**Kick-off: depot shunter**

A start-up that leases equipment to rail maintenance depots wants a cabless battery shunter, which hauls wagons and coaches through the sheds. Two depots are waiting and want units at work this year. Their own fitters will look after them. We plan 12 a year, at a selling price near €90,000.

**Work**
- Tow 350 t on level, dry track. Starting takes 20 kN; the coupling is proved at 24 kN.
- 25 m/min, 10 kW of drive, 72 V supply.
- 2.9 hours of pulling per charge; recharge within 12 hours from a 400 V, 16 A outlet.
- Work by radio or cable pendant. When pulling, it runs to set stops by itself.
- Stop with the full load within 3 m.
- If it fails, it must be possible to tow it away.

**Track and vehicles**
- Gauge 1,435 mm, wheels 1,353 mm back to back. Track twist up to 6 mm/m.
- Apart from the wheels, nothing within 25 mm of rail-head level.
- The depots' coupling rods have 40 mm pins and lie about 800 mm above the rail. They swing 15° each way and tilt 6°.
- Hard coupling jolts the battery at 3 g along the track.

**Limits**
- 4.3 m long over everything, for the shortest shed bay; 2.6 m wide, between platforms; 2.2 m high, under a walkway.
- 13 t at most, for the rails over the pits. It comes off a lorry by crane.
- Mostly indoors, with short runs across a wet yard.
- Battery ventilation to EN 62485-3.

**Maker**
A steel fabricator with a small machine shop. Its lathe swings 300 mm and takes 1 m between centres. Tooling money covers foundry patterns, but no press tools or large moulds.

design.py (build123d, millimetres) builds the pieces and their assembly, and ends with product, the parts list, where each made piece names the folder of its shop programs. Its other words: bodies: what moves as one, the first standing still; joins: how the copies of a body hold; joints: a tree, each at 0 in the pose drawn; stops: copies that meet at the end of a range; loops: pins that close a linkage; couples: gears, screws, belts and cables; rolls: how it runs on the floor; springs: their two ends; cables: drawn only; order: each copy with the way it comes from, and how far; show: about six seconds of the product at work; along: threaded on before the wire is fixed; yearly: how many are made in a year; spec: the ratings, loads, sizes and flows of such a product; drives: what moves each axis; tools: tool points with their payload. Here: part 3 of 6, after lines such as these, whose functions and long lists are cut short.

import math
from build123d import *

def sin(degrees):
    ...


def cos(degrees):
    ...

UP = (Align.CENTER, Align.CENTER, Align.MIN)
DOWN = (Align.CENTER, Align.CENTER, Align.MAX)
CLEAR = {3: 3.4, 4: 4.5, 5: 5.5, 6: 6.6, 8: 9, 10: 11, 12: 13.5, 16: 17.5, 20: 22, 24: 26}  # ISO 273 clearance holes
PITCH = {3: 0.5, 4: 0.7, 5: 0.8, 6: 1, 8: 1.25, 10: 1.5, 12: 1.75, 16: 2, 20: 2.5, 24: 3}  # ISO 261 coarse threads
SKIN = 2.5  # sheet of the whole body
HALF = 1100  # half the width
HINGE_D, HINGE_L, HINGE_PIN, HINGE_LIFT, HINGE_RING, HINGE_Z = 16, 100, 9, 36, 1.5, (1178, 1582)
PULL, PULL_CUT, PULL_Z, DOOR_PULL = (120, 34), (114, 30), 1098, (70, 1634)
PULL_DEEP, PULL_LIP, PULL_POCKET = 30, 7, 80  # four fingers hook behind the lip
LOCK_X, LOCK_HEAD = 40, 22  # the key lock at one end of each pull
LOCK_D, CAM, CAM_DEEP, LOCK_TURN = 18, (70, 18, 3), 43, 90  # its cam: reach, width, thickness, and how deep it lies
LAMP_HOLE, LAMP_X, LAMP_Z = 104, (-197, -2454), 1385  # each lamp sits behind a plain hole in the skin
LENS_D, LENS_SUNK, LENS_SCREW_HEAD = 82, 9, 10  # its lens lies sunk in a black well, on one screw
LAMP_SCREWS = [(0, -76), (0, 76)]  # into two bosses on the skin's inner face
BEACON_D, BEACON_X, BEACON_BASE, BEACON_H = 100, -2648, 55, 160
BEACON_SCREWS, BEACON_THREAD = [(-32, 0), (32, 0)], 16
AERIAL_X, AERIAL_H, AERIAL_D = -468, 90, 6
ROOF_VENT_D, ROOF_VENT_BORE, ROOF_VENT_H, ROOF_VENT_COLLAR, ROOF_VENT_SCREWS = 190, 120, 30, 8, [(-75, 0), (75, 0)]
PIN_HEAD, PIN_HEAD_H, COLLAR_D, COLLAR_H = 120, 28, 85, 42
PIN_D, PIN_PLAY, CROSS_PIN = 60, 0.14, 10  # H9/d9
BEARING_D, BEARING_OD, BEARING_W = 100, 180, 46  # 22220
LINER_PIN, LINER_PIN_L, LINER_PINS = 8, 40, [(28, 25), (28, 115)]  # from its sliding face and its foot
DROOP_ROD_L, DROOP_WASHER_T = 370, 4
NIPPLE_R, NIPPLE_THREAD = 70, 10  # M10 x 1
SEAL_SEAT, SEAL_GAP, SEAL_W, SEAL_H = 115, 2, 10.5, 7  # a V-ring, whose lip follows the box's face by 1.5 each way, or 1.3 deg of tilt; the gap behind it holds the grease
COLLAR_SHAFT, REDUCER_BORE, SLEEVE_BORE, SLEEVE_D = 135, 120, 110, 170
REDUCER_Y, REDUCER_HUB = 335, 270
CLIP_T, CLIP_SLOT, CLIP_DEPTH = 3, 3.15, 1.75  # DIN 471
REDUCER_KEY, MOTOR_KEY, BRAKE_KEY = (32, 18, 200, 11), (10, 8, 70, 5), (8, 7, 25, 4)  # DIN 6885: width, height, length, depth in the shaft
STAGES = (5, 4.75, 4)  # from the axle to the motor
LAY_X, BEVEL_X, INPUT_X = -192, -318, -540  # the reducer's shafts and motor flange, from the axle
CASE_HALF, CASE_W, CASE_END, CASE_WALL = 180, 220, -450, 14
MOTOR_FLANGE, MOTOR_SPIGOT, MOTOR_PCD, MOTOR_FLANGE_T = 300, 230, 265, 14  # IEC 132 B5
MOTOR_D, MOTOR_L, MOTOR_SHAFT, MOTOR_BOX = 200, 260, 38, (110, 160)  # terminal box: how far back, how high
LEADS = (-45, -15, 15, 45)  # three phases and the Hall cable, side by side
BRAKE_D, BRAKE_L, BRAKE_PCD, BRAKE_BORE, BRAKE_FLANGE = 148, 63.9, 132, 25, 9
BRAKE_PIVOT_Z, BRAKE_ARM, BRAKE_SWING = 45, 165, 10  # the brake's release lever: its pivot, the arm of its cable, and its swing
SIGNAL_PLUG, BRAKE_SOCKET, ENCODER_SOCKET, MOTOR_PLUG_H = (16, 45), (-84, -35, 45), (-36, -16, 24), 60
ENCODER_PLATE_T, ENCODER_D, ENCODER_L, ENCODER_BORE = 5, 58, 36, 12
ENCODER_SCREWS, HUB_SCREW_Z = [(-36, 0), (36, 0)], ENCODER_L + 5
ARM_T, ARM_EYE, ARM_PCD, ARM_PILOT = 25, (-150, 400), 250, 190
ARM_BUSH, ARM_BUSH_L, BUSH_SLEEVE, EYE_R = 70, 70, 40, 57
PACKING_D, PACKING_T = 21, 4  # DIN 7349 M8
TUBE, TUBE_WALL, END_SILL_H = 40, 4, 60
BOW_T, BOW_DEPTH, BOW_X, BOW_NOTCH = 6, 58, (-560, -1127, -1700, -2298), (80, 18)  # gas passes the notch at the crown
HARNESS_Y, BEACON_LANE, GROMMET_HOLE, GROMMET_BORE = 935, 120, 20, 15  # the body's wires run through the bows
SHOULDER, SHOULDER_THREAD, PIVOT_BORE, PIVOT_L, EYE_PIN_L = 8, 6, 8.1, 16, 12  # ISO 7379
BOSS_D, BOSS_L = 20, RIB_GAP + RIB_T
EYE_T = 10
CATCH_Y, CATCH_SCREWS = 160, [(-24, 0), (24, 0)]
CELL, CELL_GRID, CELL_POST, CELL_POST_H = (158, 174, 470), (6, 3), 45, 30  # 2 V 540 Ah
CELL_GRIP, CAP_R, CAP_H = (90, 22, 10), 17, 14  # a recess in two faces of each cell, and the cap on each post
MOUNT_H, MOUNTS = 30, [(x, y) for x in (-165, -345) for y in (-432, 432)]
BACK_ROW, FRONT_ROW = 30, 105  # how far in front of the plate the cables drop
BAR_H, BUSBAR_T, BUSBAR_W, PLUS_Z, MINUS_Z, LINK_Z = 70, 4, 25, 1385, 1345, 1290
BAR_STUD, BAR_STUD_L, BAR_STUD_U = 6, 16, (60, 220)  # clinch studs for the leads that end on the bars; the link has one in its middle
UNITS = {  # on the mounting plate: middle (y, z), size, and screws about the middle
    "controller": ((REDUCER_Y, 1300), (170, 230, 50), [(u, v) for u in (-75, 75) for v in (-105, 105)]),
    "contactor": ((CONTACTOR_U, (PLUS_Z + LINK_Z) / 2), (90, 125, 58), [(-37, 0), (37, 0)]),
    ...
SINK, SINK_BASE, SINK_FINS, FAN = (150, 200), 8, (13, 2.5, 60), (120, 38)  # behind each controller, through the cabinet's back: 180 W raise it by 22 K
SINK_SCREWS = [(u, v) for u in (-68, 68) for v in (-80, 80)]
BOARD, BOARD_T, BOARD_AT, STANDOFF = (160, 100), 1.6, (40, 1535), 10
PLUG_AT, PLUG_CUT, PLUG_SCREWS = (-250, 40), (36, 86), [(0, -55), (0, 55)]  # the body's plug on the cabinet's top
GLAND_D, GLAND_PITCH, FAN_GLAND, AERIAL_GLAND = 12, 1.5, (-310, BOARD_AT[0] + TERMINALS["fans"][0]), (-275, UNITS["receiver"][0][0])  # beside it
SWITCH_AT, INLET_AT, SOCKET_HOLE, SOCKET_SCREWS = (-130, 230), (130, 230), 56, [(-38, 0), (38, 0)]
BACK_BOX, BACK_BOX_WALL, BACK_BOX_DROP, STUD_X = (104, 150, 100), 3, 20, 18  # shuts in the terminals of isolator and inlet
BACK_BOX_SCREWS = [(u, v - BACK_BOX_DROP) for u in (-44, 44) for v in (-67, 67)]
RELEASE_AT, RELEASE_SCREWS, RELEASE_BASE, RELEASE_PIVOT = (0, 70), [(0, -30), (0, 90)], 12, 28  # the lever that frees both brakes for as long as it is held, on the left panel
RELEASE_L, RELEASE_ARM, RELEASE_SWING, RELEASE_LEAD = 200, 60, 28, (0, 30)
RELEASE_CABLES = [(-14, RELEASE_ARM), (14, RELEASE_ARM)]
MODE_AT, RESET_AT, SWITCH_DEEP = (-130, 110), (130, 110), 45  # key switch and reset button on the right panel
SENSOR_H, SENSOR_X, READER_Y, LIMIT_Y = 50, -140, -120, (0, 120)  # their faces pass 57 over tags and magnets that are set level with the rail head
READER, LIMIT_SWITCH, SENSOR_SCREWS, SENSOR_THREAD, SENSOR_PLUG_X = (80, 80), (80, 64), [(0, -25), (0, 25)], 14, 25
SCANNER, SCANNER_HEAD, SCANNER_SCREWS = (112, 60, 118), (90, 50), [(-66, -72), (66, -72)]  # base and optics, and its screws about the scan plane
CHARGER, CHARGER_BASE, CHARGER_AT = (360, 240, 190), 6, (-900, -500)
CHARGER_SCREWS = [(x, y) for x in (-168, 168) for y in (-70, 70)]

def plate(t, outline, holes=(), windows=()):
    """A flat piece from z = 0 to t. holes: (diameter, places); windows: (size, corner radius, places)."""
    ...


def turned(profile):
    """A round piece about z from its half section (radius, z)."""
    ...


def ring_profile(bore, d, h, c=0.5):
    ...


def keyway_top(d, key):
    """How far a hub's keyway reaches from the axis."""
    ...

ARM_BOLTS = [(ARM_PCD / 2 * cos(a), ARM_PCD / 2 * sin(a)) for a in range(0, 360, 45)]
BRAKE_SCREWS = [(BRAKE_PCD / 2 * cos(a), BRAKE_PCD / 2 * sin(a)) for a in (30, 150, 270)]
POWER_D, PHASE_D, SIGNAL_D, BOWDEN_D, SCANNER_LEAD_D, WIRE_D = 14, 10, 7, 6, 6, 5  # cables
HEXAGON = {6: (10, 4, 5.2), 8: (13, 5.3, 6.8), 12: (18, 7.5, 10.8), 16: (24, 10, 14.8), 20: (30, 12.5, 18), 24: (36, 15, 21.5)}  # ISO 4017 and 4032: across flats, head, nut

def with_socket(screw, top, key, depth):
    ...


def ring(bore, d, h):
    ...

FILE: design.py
def make_rod(length):  # threaded M20
    with BuildPart() as piece:
        Cylinder(20 / 2, length, align=DOWN)
    return piece.part


def make_droop_washer():  # ISO 7093 M20
    return ring(22, 60, DROOP_WASHER_T)


def make_packing_washer():
    return ring(8.4, PACKING_D, PACKING_T)


def hexagon_ring(flats, bore, h):
    with BuildPart() as piece:
        with BuildSketch():
            RegularPolygon(flats / 2, 6, major_radius=False)
            Circle(bore / 2, mode=Mode.SUBTRACT)
        extrude(amount=h)
    return piece.part


def make_jam_nut():  # ISO 4032 M20, which locks a droop rod in its cap
    return hexagon_ring(HEXAGON[20][0], 20, HEXAGON[20][2])


GLAND_THREAD, GLAND_NUT = 8, 6


def make_gland_nut():  # ISO 4035 M12 x 1.5
    return hexagon_ring(18, GLAND_D, GLAND_NUT)


def make_cable_gland():  # M12 x 1.5
    with BuildPart() as piece:
        add(turned([(3.25, -GLAND_THREAD), (GLAND_D / 2, -GLAND_THREAD), (GLAND_D / 2, 5.5), (8.4, 5.5), (8.4, 16), (6, 22), (3.25, 22)]))
        add(hexagon_ring(15, GLAND_D - 1, 3.5))
    return piece.part


def make_tie_washer():  # ISO 7089 M20
    return ring(21, 37, 3)


WASHER_T = 1.6


def make_cover_washer():  # ISO 7093 M6
    return ring(6.4, 18, WASHER_T)


SPRING_WASHER = {6: (11.8, 1.6), 8: (14.8, 2)}  # DIN 127 B: across, and thickness


def make_spring_washer(d):  # drawn pressed flat
    across, t = SPRING_WASHER[d]
    with BuildPart() as piece:
        add(ring(d + 0.1, across, t))
        with Locations(Location((across / 2, 0, t / 2), (30, 0, 0))):
            Box(across / 2, 0.4, 4 * t, mode=Mode.SUBTRACT)
    return piece.part


def make_bar_stud():  # self-clinching; its head lies flush in the bar's back, at z = 0
    r = BAR_STUD / 2
    return turned([(0, 0), (r, 0), (r, BAR_STUD_L - 0.6), (r - 0.6, BAR_STUD_L), (0, BAR_STUD_L)])


def make_stud_nut():  # ISO 4032 M6
    return hexagon_ring(HEXAGON[BAR_STUD][0], BAR_STUD, HEXAGON[BAR_STUD][2])


def make_cross_pin():  # ISO 8752
    return ring(CROSS_PIN - 4, CROSS_PIN, COLLAR_D - 5)


LINER_PIN_WALL, LINER_PIN_LEAD, LINER_PIN_SLOT = 1.5, 1.8, 0.96


def make_liner_pin():  # ISO 8752
    with BuildPart() as pin:
        with Locations((0, 0, -LINER_PIN_L / 2)):
            Cylinder(LINER_PIN / 2, LINER_PIN_L)
            chamfer(pin.edges().filter_by(GeomType.CIRCLE), LINER_PIN_LEAD, LINER_PIN_WALL / 2)
            Cylinder(LINER_PIN / 2 - LINER_PIN_WALL, LINER_PIN_L, mode=Mode.SUBTRACT)
        with Locations((0, -LINER_PIN / 2, -LINER_PIN_L / 2)):
            Box(LINER_PIN_SLOT, LINER_PIN, LINER_PIN_L, mode=Mode.SUBTRACT)
    return pin.part


def make_key(key):  # DIN 6885 A
    with BuildPart() as piece:
        with BuildSketch():
            SlotOverall(key[2], key[0])
        extrude(amount=key[1])
    return piece.part


def make_circlip(d):  # DIN 471
    inner, lug, back, gap, wide, hole = d / 2 - CLIP_DEPTH, 9.6, 9, 9.8, 7, 3.5
    across = (gap + wide) / 2
    with BuildPart() as piece:
        with BuildSketch() as flat:
            with Locations((0, 0.2 * back)):
                Circle(inner + 0.8 * back)
            with Locations((-across, -0.6 * inner), (across, -0.6 * inner)):
                Rectangle(wide, inner + lug, align=(Align.CENTER, Align.MAX))
            Circle(inner + lug, mode=Mode.INTERSECT)
            Circle(inner, mode=Mode.SUBTRACT)
            Rectangle(gap, inner + 2 * lug, align=(Align.CENTER, Align.MAX), mode=Mode.SUBTRACT)
            fillet(flat.vertices(), 0.15 * back)
            down = math.sqrt((inner + lug - hole) ** 2 - across**2)
            with Locations((-across, -down), (across, -down)):
                Circle(hole / 2, mode=Mode.SUBTRACT)  # for the pliers
        extrude(amount=CLIP_T)
    return piece.part


def make_axlebox_seal():  # V-ring VA-120; z = 0 is the face on which its lip runs
    r, press = SEAL_SEAT / 2, 0.3
    body = [(r - press, -3), (r - press, -SEAL_W), (r + SEAL_H - 2, -SEAL_W), (r + SEAL_H, -5), (r + 2, -4)]
    return turned([*body, (r + SEAL_H + 2, -0.6), (r + SEAL_H + 1, press)])


def make_grease_nipple():  # DIN 71412 A M10 x 1
    r = NIPPLE_THREAD / 2
    shank, head = [(0, 3), (1.25, 3), (1.25, -5.5), (r - 0.6, -5.5), (r, -4.9), (r, 0), (3, 0)], [(3, 3), (2.45, 4.4), (2.45, 5.8), (3.25, 6.8), (3.25, 7.9), (1.6, 10.5), (1, 10.5), (1, 10), (0, 10)]
    with BuildPart() as piece:
        add(turned(shank + head))
        with BuildSketch():
            RegularPolygon(11 / 2, 6, major_radius=False, rotation=30)
            Circle(1.25, mode=Mode.SUBTRACT)
        extrude(amount=3)
        with Locations((0, 0, 9.6)):
            Sphere(0.9)  # the ball that closes it
    return piece.part


RACE_R = 82  # the sphere that the rollers run in


def make_bearing_outer_ring():
    with BuildPart() as piece:
        add(turned(ring_profile(BEARING_D, BEARING_OD, BEARING_W, 2)))
        with Locations((0, 0, BEARING_W / 2)):
            Sphere(RACE_R, mode=Mode.SUBTRACT)
    return piece.part


def make_bearing_inner_ring():
    bore, land, mid, roll = BEARING_D / 2, 61, BEARING_W / 2, RACE_R - 0.05
    edge = lambda z: math.sqrt(roll**2 - (z - mid) ** 2)
    low = [(bore, 1), (bore + 1, 0), (land, 0), (land, 4), (edge(5), 5), (edge(13), 13), (edge(mid - 2), mid - 2), (land + 6, mid - 2)]
    return turned([*low, *((r, BEARING_W - z) for r, z in reversed(low))])


def keyed_bore(d, key, length):
    """What a hub loses to its shaft and key, from z = 0 up; the keyway lies toward +y."""
    with BuildPart() as room:
        Cylinder(d / 2, length, align=UP)
        Box(key[0], keyway_top(d, key), length, align=(Align.CENTER, Align.MIN, Align.MIN))
    return room.part


def make_arm_bush():  # rubber bonded in a steel shell
    bore, seat, out = BUSH_SLEEVE / 2 + 0.02, ARM_BUSH / 2 + 0.04, 5
    return turned([(bore, out), (seat - 1, out), (seat, out + 1), (seat, ARM_BUSH_L - out - 1), (seat - 1, ARM_BUSH_L - out), (bore, ARM_BUSH_L - out)])


def make_bush_sleeve():  # the bush's core, which turns by twisting the rubber
    return ring(24.2, BUSH_SLEEVE, ARM_BUSH_L)


# ================================================================ the drive units
HOLLOW_R, LAY_R, INPUT_R = 80, 20, 30
OUTPUT_PINION = -LAY_X / (1 + STAGES[0])
LAY_PINION = (LAY_X - BEVEL_X) / (1 + STAGES[1])
BEVEL_R, BEVEL_FACE, MESH_GAP = 80, 25, 0.4
MOTOR_BOLTS = [(MOTOR_PCD / 2 * cos(a), MOTOR_PCD / 2 * sin(a)) for a in range(45, 360, 90)]
MOTOR_STUB, REAR_STUB = 80, 62

def make_reducer_case():
    """About its hollow output shaft, with the motor's flange toward -x."""
    half, inner = CASE_W / 2, CASE_W / 2 - CASE_WALL
    flange = Plane.YZ.offset(INPUT_X)
    with BuildPart() as piece:
        with BuildSketch():
            with Locations(((CASE_END + CASE_HALF) / 2, 0)):
                RectangleRounded(CASE_HALF - CASE_END, 2 * CASE_HALF, 70)
        extrude(amount=half, both=True)
        with BuildSketch():
            with Locations(((CASE_END + CASE_HALF) / 2, 0)):
                RectangleRounded(CASE_HALF - CASE_END - 2 * CASE_WALL, 2 * (CASE_HALF - CASE_WALL), 70 - CASE_WALL)
        extrude(amount=inner, both=True, mode=Mode.SUBTRACT)
        with Locations((0, 0, -half)):  # the face for the torque arm is thick enough to tap
            Cylinder(ARM_PCD / 2 + 25, 36, align=UP)
            Cylinder(ARM_PILOT / 2 - 0.05, 10, align=DOWN)
        with Locations((0, 0, half)):
            Cylinder(HOLLOW_R + 30, 12, align=UP)
        with Locations((LAY_X, 0, 0), (BEVEL_X, 0, 0)):
            for z in (-half - 4, half + 4):
                with Locations((0, 0, z)):
                    Cylinder(30, 8)
        with BuildSketch(flange):
            Circle(MOTOR_FLANGE / 2)
        extrude(amount=22)
        with BuildSketch(flange):
            Circle(75)
        extrude(amount=CASE_END - INPUT_X + 1)
        with Locations(flange):
            Cylinder(MOTOR_SPIGOT / 2 + 0.02, 5, align=UP, mode=Mode.SUBTRACT)
            Cylinder(INPUT_R + 6, 15, align=UP, mode=Mode.SUBTRACT)
            Cylinder(INPUT_R + 0.05, CASE_END - INPUT_X + CASE_WALL, align=UP, mode=Mode.SUBTRACT)
            with Locations(*MOTOR_BOLTS):
                Cylinder(12 / 2, 22, align=UP, mode=Mode.SUBTRACT)
        Cylinder(HOLLOW_R + 0.05, 2 * CASE_W, mode=Mode.SUBTRACT)
        with Locations((LAY_X, 0), (BEVEL_X, 0)):
            Cylinder(LAY_R + 0.05, CASE_W - 4, mode=Mode.SUBTRACT)
        with Locations(*[(x, y, -half) for x, y in ARM_BOLTS]):
            Cylinder(16 / 2, 30, align=UP, mode=Mode.SUBTRACT)
    return piece.part


def make_reducer_output():
    half, wheel, inner = REDUCER_HUB / 2, OUTPUT_PINION * STAGES[0], CASE_W / 2 - CASE_WALL - 0.2
    with BuildPart() as piece:
        add(turned([(0, -half), (HOLLOW_R, -half), (HOLLOW_R, 36.2 - CASE_W / 2), (HOLLOW_R + 4, 36.2 - CASE_W / 2), (HOLLOW_R + 4, 20), (wheel, 20), (wheel, 80), (HOLLOW_R + 4, 80), (HOLLOW_R + 4, inner), (HOLLOW_R, inner), (HOLLOW_R, half), (0, half)]))
        with Locations((0, 0, -half)):
            add(keyed_bore(REDUCER_BORE, REDUCER_KEY, REDUCER_HUB), mode=Mode.SUBTRACT)
    return piece.part


def make_reducer_lay_shaft():
    wheel, pinion, end = LAY_PINION * STAGES[1], OUTPUT_PINION - MESH_GAP, CASE_W / 2 - 2.2
    return turned([(0, -end), (LAY_R, -end), (LAY_R, -68), (wheel, -68), (wheel, -28), (LAY_R, -28), (LAY_R, 15), (pinion, 15), (pinion, 85), (LAY_R, 85), (LAY_R, end), (0, end)])


def make_reducer_bevel_shaft():
    pinion, small = LAY_PINION - MESH_GAP, BEVEL_R - BEVEL_FACE
    end, toe, heel = CASE_W / 2 - 2.2, small / STAGES[2] + MESH_GAP, BEVEL_R / STAGES[2] + MESH_GAP
    return turned([(0, -end), (LAY_R, -end), (LAY_R, -72), (pinion, -72), (pinion, -24), (LAY_R, -24), (LAY_R, toe), (small, toe), (BEVEL_R, heel), (BEVEL_R, 40), (LAY_R, 40), (LAY_R, end), (0, end)])


def make_reducer_input():
    """About the motor's axis, with z = 0 on the flange."""
    heel, wall = BEVEL_X - BEVEL_R - INPUT_X, CASE_END + CASE_WALL - INPUT_X + 0.2
    with BuildPart() as piece:
        shank = [(0, 5), (INPUT_R + 5, 5), (INPUT_R + 5, 14.8), (INPUT_R, 14.8), (INPUT_R, wall), (INPUT_R + 5, wall), (INPUT_R + 5, wall + 8), (BEVEL_R / STAGES[2], wall + 8)]
        add(turned([*shank, (BEVEL_R / STAGES[2], heel), ((BEVEL_R - BEVEL_FACE) / STAGES[2], heel + BEVEL_FACE), (0, heel + BEVEL_FACE)]))
        add(keyed_bore(MOTOR_SHAFT, MOTOR_KEY, MOTOR_STUB + 4), mode=Mode.SUBTRACT)
    return piece.part


SHIELD, JOURNAL_R, STATOR_R, ROTOR_R = 22, 20, 88, 54


def make_motor_housing():
    """The flange lies at z = 0 and the body behind it."""
    back, high = MOTOR_BOX
    with BuildPart() as piece:
        add(turned([(0, -MOTOR_L), (MOTOR_D / 2, -MOTOR_L), (MOTOR_D / 2, -MOTOR_FLANGE_T), (MOTOR_FLANGE / 2, -MOTOR_FLANGE_T), (MOTOR_FLANGE / 2, 0), (MOTOR_SPIGOT / 2, 0), (MOTOR_SPIGOT / 2, 4), (0, 4)]))
        with BuildSketch(Plane.XY.offset(SHIELD - MOTOR_L)):  # cooling fins
            with PolarLocations(MOTOR_D / 2, 25, 135, 280):
                Rectangle(22, 5)
        extrude(amount=MOTOR_L - SHIELD - 55)
        with Locations((0, high, -back)):  # terminal box, with the socket in its top
            Box(125, high - STATOR_R, 90, align=(Align.CENTER, Align.MAX, Align.CENTER))
        with Locations((0, 0, -SHIELD)):
            Cylinder(STATOR_R, MOTOR_L - 2 * SHIELD, align=DOWN, mode=Mode.SUBTRACT)
        Cylinder(JOURNAL_R + 0.05, 3 * MOTOR_L, mode=Mode.SUBTRACT)
        with Locations(*MOTOR_BOLTS):
            Hole(CLEAR[12] / 2, MOTOR_FLANGE_T + 1)
        with Locations(*[(x, y, -MOTOR_L) for x, y in BRAKE_SCREWS]):
            Cylinder(6 / 2, 15, align=UP, mode=Mode.SUBTRACT)
    return piece.part


def make_motor_plug():
    """A keyed hood for the three phases and the Hall cable."""
    with BuildPart() as piece:
        Box(120, 50, MOTOR_PLUG_H - 18, align=UP)
        fillet(piece.edges().filter_by(Axis.Z), 6)
        with Locations(*[(u, 0) for u in LEADS]):
            Cylinder(11, MOTOR_PLUG_H, align=UP)
    return piece.part


def make_signal_plug():
    """A keyed M12 plug with its locking ring."""
    r, length = SIGNAL_PLUG[0] / 2, SIGNAL_PLUG[1]
    return turned([(0, 0), (r, 0), (r, 12), (r - 1, 12), (r - 1, length - 10), (r - 2.5, length), (0, length)])


def make_motor_stator():
    """Laminations and end windings."""
    front, back, bore = -SHIELD - 8, SHIELD + 8 - MOTOR_L, ROTOR_R + 0.8
    return turned([(bore + 4, back), (STATOR_R - 8, back), (STATOR_R - 8, back + 25), (STATOR_R, back + 25), (STATOR_R, front - 25), (STATOR_R - 8, front - 25), (STATOR_R - 8, front), (bore + 4, front), (bore + 4, front - 25), (bore, front - 25), (bore, back + 25), (bore + 4, back + 25)])


MOTOR_KEY_Z, BRAKE_KEY_Z = MOTOR_STUB / 2 + 3, -MOTOR_L - BRAKE_FLANGE - BRAKE_KEY[2] / 2


def make_motor_rotor():
    tail, front, back = -MOTOR_L - BRAKE_L - ENCODER_PLATE_T - ENCODER_L - 10, -SHIELD - 0.2, SHIELD + 0.2 - MOTOR_L
    steps = [(ENCODER_BORE / 2, -MOTOR_L - REAR_STUB), (BRAKE_BORE / 2, -MOTOR_L), (JOURNAL_R, back), (JOURNAL_R + 5, back + 33), (ROTOR_R, front - 33), (JOURNAL_R + 5, front), (JOURNAL_R, 4), (MOTOR_SHAFT / 2, MOTOR_STUB)]
    starts = [tail, *(z for _, z in steps)]
    with BuildPart() as piece:
        add(turned([(0, tail), *(point for (r, z), z0 in zip(steps, starts) for point in ((r, z0), (r, z))), (0, MOTOR_STUB)]))
        for (width, height, length, depth), d, z in ((MOTOR_KEY, MOTOR_SHAFT, MOTOR_KEY_Z), (BRAKE_KEY, BRAKE_BORE, BRAKE_KEY_Z)):
            with BuildSketch(Plane((0, d / 2 - depth, z), x_dir=(0, 0, 1), z_dir=(0, 1, 0))):
                SlotOverall(length, width)
            extrude(amount=height, mode=Mode.SUBTRACT)
    return piece.part


BRAKE_DISC, BRAKE_PLATE, BRAKE_HUB, BRAKE_SLEEVE, YOKE_PIN = 10, 8, 42, 11, 8


def make_brake_body():
    """Friction flange, spacer sleeves, and the coil housing with its socket."""
    coil = BRAKE_FLANGE + BRAKE_DISC + BRAKE_PLATE + 0.3
    with BuildPart() as piece:
        Cylinder(BRAKE_D / 2, BRAKE_FLANGE, align=UP)
        with Locations((0, 0, coil)):
            Cylinder(BRAKE_D / 2, BRAKE_L - coil, align=UP)
        with Locations(Plane(BRAKE_SOCKET, z_dir=(1, 0, 0))):
            Cylinder(SIGNAL_PLUG[0] / 2, 30, align=UP)
        with Locations(*[Plane((way * BRAKE_D / 2, 0, BRAKE_PIVOT_Z), z_dir=(way, 0, 0)) for way in (-1, 1)]):
            Hole(YOKE_PIN / 2 + 0.1, 8.2)
        with Locations(*BRAKE_SCREWS):
            Cylinder(BRAKE_SLEEVE / 2, coil + 1, align=UP)
            Cylinder(6.4 / 2, BRAKE_L, align=UP, mode=Mode.SUBTRACT)
        Cylinder(BRAKE_HUB / 2 + 0.5, BRAKE_L, align=UP, mode=Mode.SUBTRACT)
    return piece.part


def make_brake_lever():
    """A yoke on two pins, about their axis; tipped back, it lifts the pressure plate."""
    inner, wide = BRAKE_D / 2 + 4, 12
    with BuildPart() as piece:
        with BuildSketch():
            Circle(inner + 4)
            Circle(inner, mode=Mode.SUBTRACT)
            split(bisect_by=Plane.XZ.offset(YOKE_PIN), keep=Keep.BOTTOM)
            with Locations((0, inner + 1)):
                Rectangle(wide, BRAKE_ARM + 10 - inner, align=(Align.CENTER, Align.MIN))
        extrude(amount=wide / 2, both=True)
        with Locations(*[Plane((way * (inner + 1), 0, 0), z_dir=(way, 0, 0)) for way in (-1, 1)]):
            Cylinder(YOKE_PIN / 2, 13, align=DOWN)
    return piece.part


def make_brake_plate():
    with BuildPart() as piece:
        with BuildSketch(Plane.XY.offset(BRAKE_FLANGE + BRAKE_DISC + 0.1)):
            Circle(BRAKE_D / 2 - 0.5)
            Circle(BRAKE_HUB / 2 + 0.5, mode=Mode.SUBTRACT)
            with Locations(*BRAKE_SCREWS):
                Circle(BRAKE_SLEEVE / 2 + 0.1, mode=Mode.SUBTRACT)
        extrude(amount=BRAKE_PLATE)
    return piece.part


def make_brake_disc():
    low, r = BRAKE_FLANGE + 0.05, (BRAKE_PCD - BRAKE_SLEEVE) / 2 - 1
    with BuildPart() as piece:
        add(turned([(0, low), (r, low), (r, low + BRAKE_DISC), (BRAKE_HUB / 2, low + BRAKE_DISC), (BRAKE_HUB / 2, low + BRAKE_KEY[2]), (0, low + BRAKE_KEY[2])]))
        add(keyed_bore(BRAKE_BORE, BRAKE_KEY, BRAKE_L), mode=Mode.SUBTRACT)
    return piece.part


def make_encoder_body():
    with BuildPart() as piece:
        Cylinder(ENCODER_D / 2, ENCODER_L, align=UP)
        with BuildSketch():
            SlotCenterToCenter(2 * ENCODER_SCREWS[1][0], 14)
            with Locations(*ENCODER_SCREWS):
                Circle(CLEAR[4] / 2, mode=Mode.SUBTRACT)
        extrude(amount=5)
        with Locations(Plane(ENCODER_SOCKET, z_dir=(1, 0, 0))):
            Cylinder(SIGNAL_PLUG[0] / 2, 24, align=UP)
        Hole(10.05, ENCODER_L + 1)
    return piece.part


def make_encoder_hub():
    with BuildPart() as piece:
        add(turned([(ENCODER_BORE / 2 + 0.01, 0), (10, 0), (10, ENCODER_L + 0.2), (13, ENCODER_L + 0.2), (13, ENCODER_L + 10), (ENCODER_BORE / 2 + 0.01, ENCODER_L + 10)]))
        with Locations(Plane.YZ * Pos(0, HUB_SCREW_Z)):
            Cylinder(4 / 2, ENCODER_D, align=UP, mode=Mode.SUBTRACT)
    return piece.part


def make_set_screw(d, length):  # ISO 4026
    lead = PITCH[d] / 2
    return with_socket(turned([(0, -length), (d / 2 - lead, -length), (d / 2, lead - length), (d / 2, 0), (0, 0)]), 0, d / 2, 0.6 * d)


# ================================================================ fittings of the body
def hinge_barrel(side):
    """Half a bullet hinge, lying on z = 0 along y; side -1 is the lower half."""
    long = (HINGE_L - HINGE_RING) / 2
    with BuildPart() as half:
        with Locations((0, side * (HINGE_L - long) / 2, HINGE_D / 2)):
            Cylinder(HINGE_D / 2, long, rotation=(90, 0, 0))
        fillet(half.edges().filter_by(GeomType.CIRCLE).sort_by(lambda e: side * e.center().Y)[-1], 0.36 * HINGE_D)
    return half.part


def make_hinge_pin_half():
    with BuildPart() as piece:
        add(hinge_barrel(-1))
        with Locations((0, (HINGE_LIFT - HINGE_RING) / 2, HINGE_D / 2)):
            Cylinder(HINGE_PIN / 2, HINGE_LIFT + HINGE_RING, rotation=(90, 0, 0))
        chamfer(piece.edges().filter_by(GeomType.CIRCLE).sort_by(Axis.Y)[-1], 0.15 * HINGE_PIN)
    return piece.part


def make_hinge_socket_half():
    with BuildPart() as piece:
        add(hinge_barrel(1))
        with Locations((0, HINGE_LIFT / 2, HINGE_D / 2)):
            Cylinder(HINGE_PIN / 2 + 0.1, HINGE_LIFT + 2, rotation=(90, 0, 0), mode=Mode.SUBTRACT)
    return piece.part


def make_hinge_ring():
    with BuildPart() as piece:
        with Locations((0, 0, HINGE_D / 2)):
            Cylinder(HINGE_D / 2, HINGE_RING - 0.04, rotation=(90, 0, 0))
            Cylinder(HINGE_PIN / 2 + 0.1, HINGE_RING, rotation=(90, 0, 0), mode=Mode.SUBTRACT)
    return piece.part


def make_pull():
    """A recessed pull with a finger lip and a lock's barrel; it snaps into its cut-out by a barb at each end."""
    width, height = PULL_CUT[0] - 0.4, PULL_CUT[1] - 0.4
    with BuildPart() as piece:
        with BuildSketch():
            RectangleRounded(*PULL, 3)
        extrude(amount=2)
        with BuildSketch():
            RectangleRounded(width, height, 2)
        extrude(amount=-PULL_DEEP)
        with BuildSketch(Plane.XZ):
            Polygon((width / 2 - 1, -SKIN), (width / 2 + 0.8, -SKIN), (width / 2, -SKIN - 5), (width / 2 - 1, -SKIN - 5), align=None)
            mirror(about=Plane.YZ)
        extrude(amount=6, both=True)
        with Locations((1.5 - width / 2, 1.5 - height / 2, 1.5 - PULL_DEEP)):
            Box(PULL_POCKET, height - 3, PULL_DEEP - 2.5, align=Align.MIN, mode=Mode.SUBTRACT)
            Box(PULL_POCKET, height - 3 - PULL_LIP, 2 * PULL_DEEP, align=Align.MIN, mode=Mode.SUBTRACT)
        with Locations((LOCK_X, 0)):
            Cylinder(LOCK_HEAD / 2 + 1, CAM_DEEP - 0.2, align=DOWN)
            Hole(LOCK_D / 2 + 0.1, CAM_DEEP)
    return piece.part


def make_pull_lock():
    reach, width, t = CAM
    with BuildPart() as piece:
        add(turned([(0, -CAM_DEEP), (LOCK_D / 2, -CAM_DEEP), (LOCK_D / 2, 2.2), (LOCK_HEAD / 2, 2.2), (LOCK_HEAD / 2 - 1, 4), (0, 4)]))
        with BuildSketch(Plane.XY.offset(-CAM_DEEP)):
            with Locations(((width / 2 - reach) / 2, 0)):
                SlotOverall(reach + width / 2, width)
        extrude(amount=-t)
        Box(2, 8, 32, mode=Mode.SUBTRACT)  # keyway
    return piece.part


def make_roof_vent():
    """A flange with a collar that turns the rain, and a cap on two tapped posts."""
    bore, rim = ROOF_VENT_BORE / 2, ROOF_VENT_D / 2
    with BuildPart() as piece:
        add(turned([(bore, 0), (rim - 10, 0), (rim - 10, 2), (bore + 2, 3), (bore + 2, ROOF_VENT_COLLAR), (bore, ROOF_VENT_COLLAR)]))
        add(turned([(0, ROOF_VENT_H - 2), (rim - 10, ROOF_VENT_H - 2), (rim - 2, 18), (rim, 18), (rim - 9, ROOF_VENT_H), (0, ROOF_VENT_H)]))
        with Locations(*ROOF_VENT_SCREWS):
            Cylinder(6, ROOF_VENT_H - 1, align=UP)
            Cylinder(5 / 2, BEACON_THREAD, align=UP, mode=Mode.SUBTRACT)
    return piece.part


AERIAL_STUD = 14


def make_aerial():
    """A whip on a sealed foot, with the socket for its cable in the stud."""
    whip, stud = AERIAL_D / 2, GLAND_D / 2
    return turned([(0, -AERIAL_STUD), (stud, -AERIAL_STUD), (stud, 0), (14, 0), (14, 6), (6, 18), (whip, 24), (whip, AERIAL_H - 2), (whip - 1, AERIAL_H), (0, AERIAL_H)])


def make_catch():  # a magnet in a housing; its poles lie at y = -20
    with BuildPart() as piece:
        Box(60, 16, 5, align=UP)
        with Locations((0, 8)):
            Box(35, 8 + TUBE / 2, 17, align=(Align.CENTER, Align.MAX, Align.MIN))
        with Locations(*CATCH_SCREWS):
            Hole(CLEAR[4] / 2, 6)
    return piece.part


def make_grommet():  # its groove lies from z = 0 to the bow's thickness, and its tapered bead goes in first
    bore, groove, flange, bead, lip = GROMMET_BORE / 2, GROMMET_HOLE / 2, GROMMET_HOLE / 2 + 2.5, GROMMET_HOLE / 2 + 0.8, 2
    with BuildPart() as piece:
        add(turned([(bore, -2 * lip), (groove - 1, -2 * lip), (bead, 0), (groove, 0), (groove, BOW_T), (flange, BOW_T), (flange, BOW_T + lip), (bore, BOW_T + lip)]))
        fillet(piece.edges().group_by(Axis.Z)[-1], 0.4 * lip)
    return piece.part


SPRING_TUBE, SPRING_ROD, EYE_D, EYE_NECK = 18, 8, 16, 20  # gas springs 8/18


def spring_eye(x, way):
    """A flat eye at x, with its neck along a way."""
    with BuildPart() as eye:
        with Locations((x, 0, 0)):
            Cylinder(EYE_D / 2, EYE_T)
            with Locations((way * (EYE_NECK - 3) / 2, 0, 0)):
                Box(EYE_NECK - 3, 0.8 * EYE_D, EYE_T)
            with Locations((way * (EYE_NECK - 1.5), 0, 0)):
                Cylinder(0.45 * EYE_D, 3, rotation=(0, 90, 0))
            Cylinder(PIVOT_BORE / 2, EYE_T, mode=Mode.SUBTRACT)
    return eye.part


def make_gas_spring_tube(spring):  # from its eye along +x
    body = spring[1] + 42
    with BuildPart() as piece:
        with Locations(Plane.YZ.offset(EYE_NECK)):
            Cylinder(SPRING_TUBE / 2, body, align=UP)
        fillet(piece.faces().sort_by(Axis.X)[0].edges(), 0.2 * SPRING_TUBE)
        fillet(piece.faces().sort_by(Axis.X)[-1].edges(), 0.1 * SPRING_TUBE)
        with Locations(Plane.YZ.offset(EYE_NECK + body)):
            Cylinder(SPRING_ROD / 2 + 0.1, body - 6, align=DOWN, mode=Mode.SUBTRACT)
            with Locations((0, 0, -0.6 * SPRING_TUBE)):
                Torus(SPRING_TUBE / 2 + 0.6, 1.2, mode=Mode.SUBTRACT)  # rolled in, to hold the rod's guide
        add(spring_eye(0, 1))
    return piece.part


def make_gas_spring_rod(spring):  # its eye lies at the spring's full length
    length, stroke = spring
    with BuildPart() as piece:
        with Locations(Plane.YZ.offset(length - EYE_NECK)):
            Cylinder(SPRING_ROD / 2, length - 2 * EYE_NECK - 8 - stroke, align=DOWN)
        add(spring_eye(length, -1))
    return piece.part


STOP_HEAD, STOP_HEAD_H, STOP_RING, STOP_COLLAR, STOP_RISE = 40, 19, 29.5, 11, 39
STOP_D, STOP_BARREL, STOP_DEEP, STOP_TRAVEL, STOP_NUT = 22, 13, 47, 5, 6


def make_stop_body():
    """Collar and threaded barrel; z = 0 is the panel's face."""
    with BuildPart() as piece:
        Cylinder(STOP_RING / 2, STOP_COLLAR, align=UP)
        fillet(piece.edges().group_by(Axis.Z)[-1], 1.2)
        Cylinder(STOP_D / 2, STOP_BARREL, align=DOWN)
        with Locations((0, 0, STOP_COLLAR)):
            Cylinder(0.41 * STOP_D + 0.15, 2 * STOP_TRAVEL + 2, mode=Mode.SUBTRACT)
    return piece.part


def make_stop_head():
    with BuildPart() as piece:
        with Locations((0, 0, STOP_RISE)):
            Cylinder(STOP_HEAD / 2, STOP_HEAD_H, align=DOWN)
        fillet(piece.edges().group_by(Axis.Z)[-1], STOP_HEAD_H / 2)
        fillet(piece.edges().group_by(Axis.Z)[0], 1.5)
        with Locations((0, 0, STOP_COLLAR - 0.8)):
            Cylinder(0.41 * STOP_D, STOP_RISE - STOP_COLLAR - 2, align=UP)
        with BuildSketch(Plane.XY.offset(STOP_RISE)):  # arrows that show the way to release it
            for a in (0, 120, 240):
                SlotArc(CenterArc((0, 0), 0.19 * STOP_HEAD, a, 60), 0.035 * STOP_HEAD)
            with PolarLocations(0.19 * STOP_HEAD, 3):
                RegularPolygon(0.07 * STOP_HEAD, 3, rotation=30)
        extrude(amount=-0.7, mode=Mode.SUBTRACT)
    return piece.part


def make_stop_nut():  # drawn behind a panel of 2
    with BuildPart() as piece:
        with BuildSketch(Plane.XY.offset(-2)):
            Circle(29 / 2)
            with PolarLocations(29 / 2, 12):
                Circle(1.45, mode=Mode.SUBTRACT)
            Circle(STOP_D / 2, mode=Mode.SUBTRACT)
        extrude(amount=-STOP_NUT)
    return piece.part


def make_stop_contacts():
    with BuildPart() as piece:
        with BuildSketch(Plane.XY.offset(-STOP_BARREL)):
            RectangleRounded(STOP_RING, STOP_RING, 2)
        extrude(amount=-6)
        with Locations((0, 0, -STOP_DEEP)):
            with GridLocations(10, 0, 2, 1):
                Box(9.7, 38, STOP_DEEP - STOP_BARREL - 6, align=UP)
            with GridLocations(10, 28, 2, 2):
                Cylinder(3.25, 2, mode=Mode.SUBTRACT)  # terminal screws
    return piece.part


LAMP_D, LAMP_DEEP, LAMP_WELL, LAMP_WALL, LAMP_DRAFT = 120, 40, 24, 4, 1.5  # the well's draft drains it
LAMP_RIM, LAMP_PLAY, LAMP_GASKET, LAMP_SQUEEZE = 1.2, 0.3, 3, 0.5  # the thin rim that stands in the skin's hole, and the gasket round it
LENS_T, LENS_SEAT, LENS_ROOM, LENS_SCREW, LENS_SCREW_L = 3, 76, 6, 4, 12
LAMP_RIM_R, LAMP_FACE, LENS_BACK = LAMP_HOLE / 2 - LAMP_PLAY, -SKIN - LAMP_GASKET, -LENS_SUNK - LENS_T
LAMP_EAR = -SKIN - BOSS_L - LAMP_WALL  # where the screws bear


def make_lamp_housing():
    """A cup with a flange and two ears; z = 0 is the skin's outer face."""
    mouth, flange = LAMP_RIM_R - LAMP_RIM, LAMP_FACE - LAMP_WALL
    body = mouth + LAMP_WALL
    outside = [(0, -LAMP_DEEP), (LENS_SEAT / 2, -LAMP_DEEP), (body - LAMP_DRAFT, -LAMP_WELL - LAMP_WALL), (body, flange), (LAMP_D / 2, flange), (LAMP_D / 2, LAMP_FACE), (LAMP_RIM_R, LAMP_FACE)]
    well = [(LAMP_RIM_R, -LAMP_PLAY), (mouth, -LAMP_PLAY), (mouth - LAMP_DRAFT, -LAMP_WELL), (LENS_SEAT / 2, -LAMP_WELL), (LENS_SEAT / 2, LENS_BACK), (0, LENS_BACK)]
    with BuildPart() as piece:
        add(turned(outside + well))
        with BuildSketch(Plane.XY.offset(LAMP_EAR)):
            SlotCenterPoint((0, 0), LAMP_SCREWS[1], BOSS_D)
            Circle(mouth, mode=Mode.SUBTRACT)
            with Locations(*LAMP_SCREWS):
                Circle(CLEAR[6] / 2, mode=Mode.SUBTRACT)
        extrude(amount=LAMP_WALL)
        with BuildSketch(Plane.XY.offset(LENS_BACK)):  # the diodes' room, round the screw's pillar
            Circle(LENS_SEAT / 2 - LAMP_WALL)
            Circle(LENS_SCREW / 2 + LAMP_WALL, mode=Mode.SUBTRACT)
        extrude(amount=-LENS_ROOM, mode=Mode.SUBTRACT)
        with Locations((0, 0, LENS_BACK)):
            Hole(LENS_SCREW / 2, LENS_SCREW_L)
    return piece.part


def make_lamp_lens():
    with BuildPart() as piece:
        with Locations((0, 0, LENS_BACK)):
            Cylinder(LENS_D / 2, LENS_T, align=UP)
        fillet(piece.edges().group_by(Axis.Z)[-1], LENS_T / 2)
        Hole(CLEAR[LENS_SCREW] / 2)
    return piece.part


def make_lens_screw():
    r, head = LENS_SCREW / 2, LENS_SCREW_HEAD / 2
    return with_socket(turned([(0, -LENS_SCREW_L), (r, -LENS_SCREW_L), (r, 0), (head, 0), (head, 0.8), (r + 0.5, 2.2), (0, 2.2)]), 2.2, 2.5, 1.5)


def make_lamp_gasket():  # drawn free
    return ring(2 * LAMP_RIM_R, LAMP_D, LAMP_GASKET + LAMP_SQUEEZE)


def make_beacon_base():
    with BuildPart() as piece:
        Cylinder(BEACON_D / 2, BEACON_BASE, align=UP)
        with Locations(*BEACON_SCREWS):
            Cylinder(5 / 2, BEACON_THREAD, align=UP, mode=Mode.SUBTRACT)
    return piece.part


def make_beacon_dome():
    with BuildPart() as piece:
        with Locations((0, 0, BEACON_BASE)):
            Cylinder(BEACON_D / 2 - 2, BEACON_H - BEACON_BASE, align=UP)
        fillet(piece.edges().group_by(Axis.Z)[-1], 32)
        offset(amount=-3, openings=piece.faces().sort_by(Axis.Z)[0])
    return piece.part


# ================================================================ electric units
POST_R, POST_THREAD, UNIT_BASE, LUG_L = 12, 22, 6, 20
BAR_POSTS = {"controller": (PLUS_Z, MINUS_Z), "contactor": (PLUS_Z, LINK_Z), "fuse": (LINK_Z,), "shunt": (MINUS_Z,)}  # where the copper bars screw on
CABLE_LUGS = {"controller": LEADS, "fuse": (0,), "shunt": (0,)}


def make_cell():
    with BuildPart() as piece:
        Box(*CELL, align=UP)
        with Locations((0, 0, CELL[2])):
            Cylinder(16, 18, align=UP)  # valve
            with Locations((CELL_POST, 0)):
                Cylinder(POST_R + 6, 5, align=UP)  # the collar that marks the plus post
        with Locations(*[(way * CELL_POST, 0, CELL[2] + CELL_POST_H) for way in (-1, 1)]):
            Cylinder(POST_R, CELL_POST_H, align=DOWN)
            Cylinder(10 / 2, POST_THREAD, align=DOWN, mode=Mode.SUBTRACT)
        with Locations(*[Plane((0, way * CELL[1] / 2, CELL[2] - 50), x_dir=(1, 0, 0), z_dir=(0, way, 0)) for way in (-1, 1)]):
            Box(*CELL_GRIP, align=DOWN, mode=Mode.SUBTRACT)
    return piece.part


POLE_SCREW, CAP_SKIRT = 20, CELL_POST_H - 5


def make_pole_screw(skirt):
    """An M10 screw with a moulded head, whose skirt covers the post."""
    shroud = [(POST_R + 0.2, 0), (POST_R + 0.2, -skirt), (CAP_R, -skirt)] if skirt else [(CAP_R, 0)]
    return with_socket(turned([(0, -POLE_SCREW), (10 / 2, -POLE_SCREW), (10 / 2, 0), *shroud, (CAP_R, CAP_H - 3), (CAP_R - 3, CAP_H), (0, CAP_H)]), CAP_H, 8, 6)


POST_FUSE, POST_FUSE_X, POST_TONGUE = (80, 56, 36), 22, 6


def make_battery_fuse():
    """A closed holder for two fuse links, whose covered tongue screws onto a cell's post."""
    with BuildPart() as piece:
        with Locations((POST_FUSE_X, 0)):
            Box(*POST_FUSE, align=(Align.MIN, Align.CENTER, Align.MIN))
        fillet(piece.edges().filter_by(Axis.Z), 5)
        with BuildSketch():
            SlotCenterPoint((POST_FUSE_X / 2, 0), (0, 0), 2 * CAP_R)
            Circle(CLEAR[10] / 2, mode=Mode.SUBTRACT)
        extrude(amount=POST_TONGUE)
        Cylinder(CAP_R, CAP_SKIRT, align=DOWN)
        Cylinder(POST_R + 0.2, CAP_SKIRT, align=DOWN, mode=Mode.SUBTRACT)
    return piece.part


EARTH_LUG_T, EARTH_LUG_L, EARTH_LUG_D, EARTH_LUG_Z = 1, 26.5, 6.7, 3.5


def make_earth_lug():
    with BuildPart() as piece:
        with BuildSketch():
            Circle(6)
            Rectangle(14, 4.8, align=(Align.MIN, Align.CENTER))
            Circle(3.2, mode=Mode.SUBTRACT)
        extrude(amount=EARTH_LUG_T)
        with Locations(Plane((EARTH_LUG_L, 0, EARTH_LUG_Z), z_dir=(1, 0, 0))):
            Cylinder(EARTH_LUG_D / 2, 13.5, align=DOWN)
    return piece.part


CHARGE_LUG_T, CHARGE_LUG_L, CHARGE_LUG_D, CHARGE_LUG_BARREL = 2, 24, 7.5, 11


def make_charge_lug():
    """A copper tube for 16 mm2, pressed flat and pierced at one end."""
    neck = CHARGE_LUG_L - CHARGE_LUG_BARREL
    with BuildPart() as piece:
        with BuildSketch():
            Circle(6)
            Rectangle(neck + 2, 6, align=(Align.MIN, Align.CENTER))
            Circle(3.2, mode=Mode.SUBTRACT)
        extrude(amount=CHARGE_LUG_T)
        with Locations(Plane((CHARGE_LUG_L, 0, CHARGE_LUG_D / 2 + 0.1), z_dir=(1, 0, 0))):
            Cylinder(CHARGE_LUG_D / 2, CHARGE_LUG_BARREL, align=DOWN)
    return piece.part


def make_unit(name):
    """A unit on the mounting plate: base, cover, posts for the bars and lugs for the cables."""
    (_, middle), (width, height, depth), screws = UNITS[name]
    lugs = CABLE_LUGS.get(name, ())
    with BuildPart() as piece:
        Box(width, height, UNIT_BASE, align=UP)
        if len(screws) == 4:
            Box(width - 20, height - 2 * LUG_L, depth, align=UP)
        else:
            with Locations((0, LUG_L / 2 if lugs else 0)):
                Box(2 * screws[1][0] - 14, height - LUG_L * bool(lugs), depth, align=UP)
        for z in BAR_POSTS.get(name, ()):
            with Locations((0, z - middle, BAR_H)):
                Cylinder(POST_R, BAR_H - UNIT_BASE, align=DOWN)
                Cylinder(8 / 2, 12, align=DOWN, mode=Mode.SUBTRACT)
        for u in lugs:
            with Locations((u, (LUG_L - height) / 2, BACK_ROW)):
                Cylinder(10, LUG_L, rotation=(90, 0, 0))
        with Locations(*screws):
            Hole(CLEAR[5] / 2, UNIT_BASE + 1)
    return piece.part


def make_heat_sink():
    count, t, high = SINK_FINS
    with BuildPart() as piece:
        Box(*SINK, SINK_BASE, align=UP)
        with GridLocations((FAN[0] - t) / (count - 1), 0, count, 1):
            Box(t, SINK[1], SINK_BASE + high, align=UP)
        with Locations(*SINK_SCREWS):
            Hole(CLEAR[5] / 2, SINK_BASE + 1)
    return piece.part


def make_sink_fan():
    size, deep = FAN
    with BuildPart() as piece:
        with BuildSketch():
            RectangleRounded(size, size, 6)
        extrude(amount=deep)
        add(ring(48, size - 5, deep - 2), mode=Mode.SUBTRACT)
        with BuildSketch(Plane.XY.offset(deep)):
            for r in range(29, 57, 8):
                for a in range(8, 360, 90):
                    SlotArc(CenterArc((0, 0), r, a + 2, 70), 6)
        extrude(amount=-2, mode=Mode.SUBTRACT)
    return piece.part


def make_track_sensor(size):
    """It hangs from z = 0 and looks down."""
    with BuildPart() as piece:
        Box(*size, SENSOR_H, align=DOWN)
        fillet(piece.edges().filter_by(Axis.Z), 5)
        with Locations(*SENSOR_SCREWS):
            Cylinder(5 / 2, SENSOR_THREAD, align=DOWN, mode=Mode.SUBTRACT)
    return piece.part


SCANNER_AXIS, SCANNER_SOCKET = SCANNER[2] - SCANNER_HEAD[0] / 2, (-SCANNER[0] / 2, -SCANNER_HEAD[1] / 2 - SIGNAL_PLUG[0], SCANNER[2] / 2)


def make_scanner_base():
    """Its flange lies on z = 0 and the scan plane at y = 0."""
    width, height, depth = SCANNER
    with BuildPart() as piece:
        with Locations((0, -(SCANNER_HEAD[1] + height) / 2)):
            Box(width, height, depth, align=UP)
            fillet(piece.edges().filter_by(Axis.Y).group_by(Axis.Z)[-1], 20)
            Box(2 * SCANNER_SCREWS[1][0] + 16, height, UNIT_BASE, align=UP)
        with Locations(*SCANNER_SCREWS):
            Hole(CLEAR[5] / 2, UNIT_BASE + 1)
    return piece.part


def make_scanner_head():
    d, height = SCANNER_HEAD
    with BuildPart() as piece:
        with Locations(Plane((0, 0, SCANNER_AXIS), z_dir=(0, 1, 0))):
            Cone(d / 2, d / 2 - 8, height)
        fillet(piece.edges().group_by(Axis.Y)[-1], 4)
    return piece.part


def make_cabinet_mount():
    with BuildPart() as piece:
        Cylinder(20, MOUNT_H, align=UP)
        Cylinder(8 / 2, 23, align=DOWN)
        with Locations((0, 0, MOUNT_H)):
            Cylinder(8 / 2, 13, align=DOWN, mode=Mode.SUBTRACT)
    return piece.part


def make_standoff():
    with BuildPart() as piece:
        add(turned([(0, -6), (1.2, -6), (1.5, -5.7), (1.5, -0.75), (1.175, -0.75), (1.175, 0), (2.8, 0), (3.245, 0.44), (3.245, STANDOFF - 0.44), (2.8, STANDOFF), (1.5, STANDOFF), (1.5, STANDOFF - 6), (0, STANDOFF - 6)]))
        with BuildSketch():
            RegularPolygon(5.5 / 2, 6, major_radius=False, rotation=30)
        extrude(amount=STANDOFF, both=True, mode=Mode.INTERSECT)
    return piece.part


SOCKET_FLANGE, SOCKET_DEEP, HOOD = 15, 20, (44, 94, 50)


def make_body_socket():
    with BuildPart() as piece:
        Box(HOOD[0], 2 * PLUG_SCREWS[1][1] + 16, SOCKET_FLANGE, align=UP)
        Box(PLUG_CUT[0] - 3, PLUG_CUT[1] - 3, SOCKET_DEEP, align=DOWN)
        with Locations(*PLUG_SCREWS):
            Hole(5 / 2, SOCKET_FLANGE + 1)
    return piece.part


def make_body_plug():
    with BuildPart() as piece:
        with Locations((0, 0, SOCKET_FLANGE)):
            Box(*HOOD, align=UP)
        fillet(piece.edges().group_by(Axis.Z)[-1], 6)
    return piece.part


PANEL_UNIT_DEEP = 60


def panel_unit(front):
    """A unit of the service panels, screwed on from behind; front: the half section of what stands before its flange."""
    with BuildPart() as piece:
        with BuildSketch():
            RectangleRounded(2 * SOCKET_SCREWS[1][0] + 16, 70, 8)
            with Locations(*SOCKET_SCREWS):
                Circle(5 / 2, mode=Mode.SUBTRACT)
        extrude(amount=SOCKET_FLANGE)
        add(turned([(0, -PANEL_UNIT_DEEP), (SOCKET_HOLE / 2 - 0.5, -PANEL_UNIT_DEEP), (SOCKET_HOLE / 2 - 0.5, SOCKET_FLANGE), *front]))
    return piece.part


def make_isolator():
    with BuildPart() as piece:
        add(panel_unit([(24, 26), (0, 26)]))
        with Locations((0, 0, 26)):
            Box(12, 60, 22, align=UP)
    return piece.part


BACK_BOX_THREAD, BACK_GLAND = 16, 28


def make_back_box(leads):
    """About its unit, and open toward the panel at z = 0, with a gland that grips each lead."""
    width, height, depth = BACK_BOX
    with BuildPart() as piece:
        with BuildSketch():
            with Locations((0, -BACK_BOX_DROP)):
                RectangleRounded(width, height, 7)
        extrude(amount=depth)
        offset(amount=-BACK_BOX_WALL, openings=piece.faces().sort_by(Axis.Z)[0])
        with Locations(*BACK_BOX_SCREWS):
            Cylinder(7, depth - 1, align=UP)
            Cylinder(5 / 2, BACK_BOX_THREAD, align=UP, mode=Mode.SUBTRACT)
        for x, d in zip((STUD_X, -STUD_X), leads):
            with Locations((x, 0, depth)):
                add(hexagon_ring(d + 14, d, 6))
                Cylinder(d / 2 + 5, BACK_GLAND, align=UP)
                Hole(d / 2, BACK_GLAND + 1)
    return piece.part

def panel_switch(head):
    """A sealed 22 mm switch, held by a nut; head: the half section of what stands inside its collar."""
    return turned([(0, -SWITCH_DEEP), (STOP_D / 2 - 1, -SWITCH_DEEP), (STOP_D / 2 - 1, -STOP_BARREL), (STOP_D / 2, -STOP_BARREL), (STOP_D / 2, 0), (STOP_RING / 2, 0), (STOP_RING / 2, STOP_COLLAR), *head])


def make_mode_switch():
    with BuildPart() as piece:
        add(panel_switch([(10, STOP_COLLAR), (10, STOP_COLLAR + 8), (0, STOP_COLLAR + 8)]))
        with BuildSketch(Plane.YZ):
            with Locations((0, STOP_COLLAR + 18)):
                Circle(12)
        extrude(amount=1, both=True)
    return piece.part


def make_reset_button():
    return panel_switch([(12, STOP_COLLAR), (12, STOP_COLLAR - 1), (0, STOP_COLLAR - 1)])


RELEASE_PIN, RELEASE_BAR = 10, (12, 20)


def make_release_bracket():
    """Its base takes the sheaths of both cables; return spring and switch lie between its cheeks."""
    (_, low), (_, high) = RELEASE_SCREWS
    with BuildPart() as piece:
        with Locations((0, (low + high) / 2)):
            Box(50, high - low + 20, RELEASE_BASE, align=UP)
        with GridLocations(RELEASE_BAR[0] + 6.4, 0, 2, 1):
            Box(6, 36, RELEASE_PIVOT + 14, align=UP)
        with Locations((0, 0, RELEASE_PIVOT)):
            Cylinder(RELEASE_PIN / 2, RELEASE_BAR[0] + 2, rotation=(0, 90, 0))
        for d, places in ((6, RELEASE_SCREWS), (BOWDEN_D + 0.5, RELEASE_CABLES)):
            with Locations(*places):
                Hole(d / 2, RELEASE_BASE + 1)
    return piece.part


def make_release_lever():
    """About its pin, with a cross bar for the two cables and a grip."""
    wide, deep = RELEASE_BAR
    with BuildPart() as piece:
        with BuildSketch(Plane.YZ):
            with Locations((RELEASE_L / 4, 0)):
                SlotCenterToCenter(RELEASE_L / 2, deep)
            Circle(RELEASE_PIN / 2 + 0.1, mode=Mode.SUBTRACT)
        extrude(amount=wide / 2, both=True)
        with Locations((0, RELEASE_ARM)):
            Box(40, 12, 12)
        with Locations(Plane.XZ.offset(-RELEASE_L)):
            Cylinder(13, RELEASE_L / 2, align=UP)
        fillet(piece.edges().group_by(Axis.Y)[-1], 5)
    return piece.part


TOW_PIN, TOW_PIN_L, TOW_PIN_HEAD, TOW_PIN_PARK = 10, 70, (22, 14), (-50, 18)  # it holds the lever for towing, and is parked under the bracket
PIN_GUIDE_X, PIN_GUIDE_T = 46, 30
CORD_EYE_X, CORD_EYE_T, CORD_EYE = 154, 8, 12  # far enough out to put the pin in behind it
HOLD_R, HOLD_BACK = 85, (RELEASE_BAR[1] + TOW_PIN) / 2 + 0.8  # the pin's place behind the pulled lever: along it from its pivot, and back from its middle
TOW_PIN_HOLD = (HOLD_R * cos(RELEASE_SWING) + HOLD_BACK * sin(RELEASE_SWING), RELEASE_PIVOT + HOLD_R * sin(RELEASE_SWING) - HOLD_BACK * cos(RELEASE_SWING))


def make_pin_guide():
    """It stands on the panel beside the lever; x runs up the panel and y away from it."""
    outline = [(-60, 0), (96, 0), (96, 68), (69, 68), (55, 30), (-60, 30)]
    return plate(PIN_GUIDE_T, outline, [(TOW_PIN + 0.2, [TOW_PIN_PARK, TOW_PIN_HOLD])])


def make_cord_eye():
    """It leads the towing cord in line with the pin, so that the pin can't jam; drawn like the guide."""
    with BuildPart() as piece:
        add(plate(CORD_EYE_T, [(62, 0), (100, 0), (100, 68), (66, 68)], [(CORD_EYE, [TOW_PIN_HOLD])]))
        fillet(piece.edges().filter_by(GeomType.CIRCLE), 3)
    return piece.part


def make_towing_pin():  # its spring ball is drawn pressed in
    """Its head, with a hole for the cord, lies on z = 0."""
    r, (head, high) = TOW_PIN / 2, TOW_PIN_HEAD
    with BuildPart() as piece:
        add(turned([(0, -TOW_PIN_L), (r - 1, -TOW_PIN_L), (r, 1 - TOW_PIN_L), (r, 0), (head / 2, 0), (head / 2, high), (0, high)]))
        with Locations((0, 0, high / 2)):
            Cylinder(3.5, 2 * head, rotation=(90, 0, 0), mode=Mode.SUBTRACT)
    return piece.part


SOCKET_WELL, PLUG_END = 20, 62


def make_panel_socket():
    return panel_unit([(SOCKET_HOLE / 2 - 0.5, 40), (22, 40), (22, SOCKET_WELL), (0, SOCKET_WELL)])


def make_pendant_plug():
    return turned([(0, SOCKET_WELL), (21.9, SOCKET_WELL), (21.9, PLUG_END - 5), (17, PLUG_END), (0, PLUG_END)])


def make_battery_gauge():
    return panel_unit([(26, 21), (23, 21), (23, 18), (0, 18)])


def make_charger():
    length, width, height = CHARGER
    with BuildPart() as piece:
        Box(length, width, CHARGER_BASE, align=UP)
        Box(length - 50, width, height, align=UP)
        with Locations((0, 0, height)):
            with GridLocations(0, 30, 1, 5):
                Box(length - 130, 12, 8, mode=Mode.SUBTRACT)  # cooling ribs
        with Locations(*CHARGER_SCREWS):
            Hole(CLEAR[8] / 2, CHARGER_BASE + 1)
    return piece.part


HANDSET = (70, 40, 170)


def make_handset(keys):
    with BuildPart() as piece:
        Box(*HANDSET, align=UP)
        fillet(piece.edges().filter_by(Axis.Z), 8)
        with Locations(Plane.XZ.offset(HANDSET[1] / 2)):
            with Locations((0, 62)):
                with GridLocations(28, 26, 2, keys // 2):
                    Cylinder(10, 4, mode=Mode.SUBTRACT)
            with Locations((0, HANDSET[2] - 25)):
                add(turned([(0, 0), (10, 0), (10, 10), (16, 10), (16, 18), (11, 23), (0, 23)]))
    return piece.part


# ================================================================ where the copies stand; lists run left before right, and rear before front
SIDES = (-1, 1)
X, Y, Z = Vector(1, 0, 0), Vector(0, 1, 0), Vector(0, 0, 1)
TURN, FLIP, FLAT = Rot(0, 0, 180), Rot(0, 180, 0), Location()


def aim(at, z, x=None):
    """A place with its z along a direction."""
    return Plane(at, x_dir=x, z_dir=z).location


def across(x, t, side=1):
    """For a plate drawn in (y, z), with its middle at x."""
    return Pos(x, 0, 0) * (FLAT if side > 0 else TURN) * Plane.YZ.location * Pos(0, 0, -t / 2)


def along(y, t):
    """For a plate drawn in (x, z), with its middle at y."""
    return Pos(0, y, 0) * Plane.XZ.location * Pos(0, 0, -t / 2)


def facing(x, side):
    """For a piece drawn on the left side."""
    return Pos(x, 0, 0) * (FLAT if side < 0 else TURN)


def on_side(x, z, side):
    return aim((x, side * HALF, z), Y * side, X)
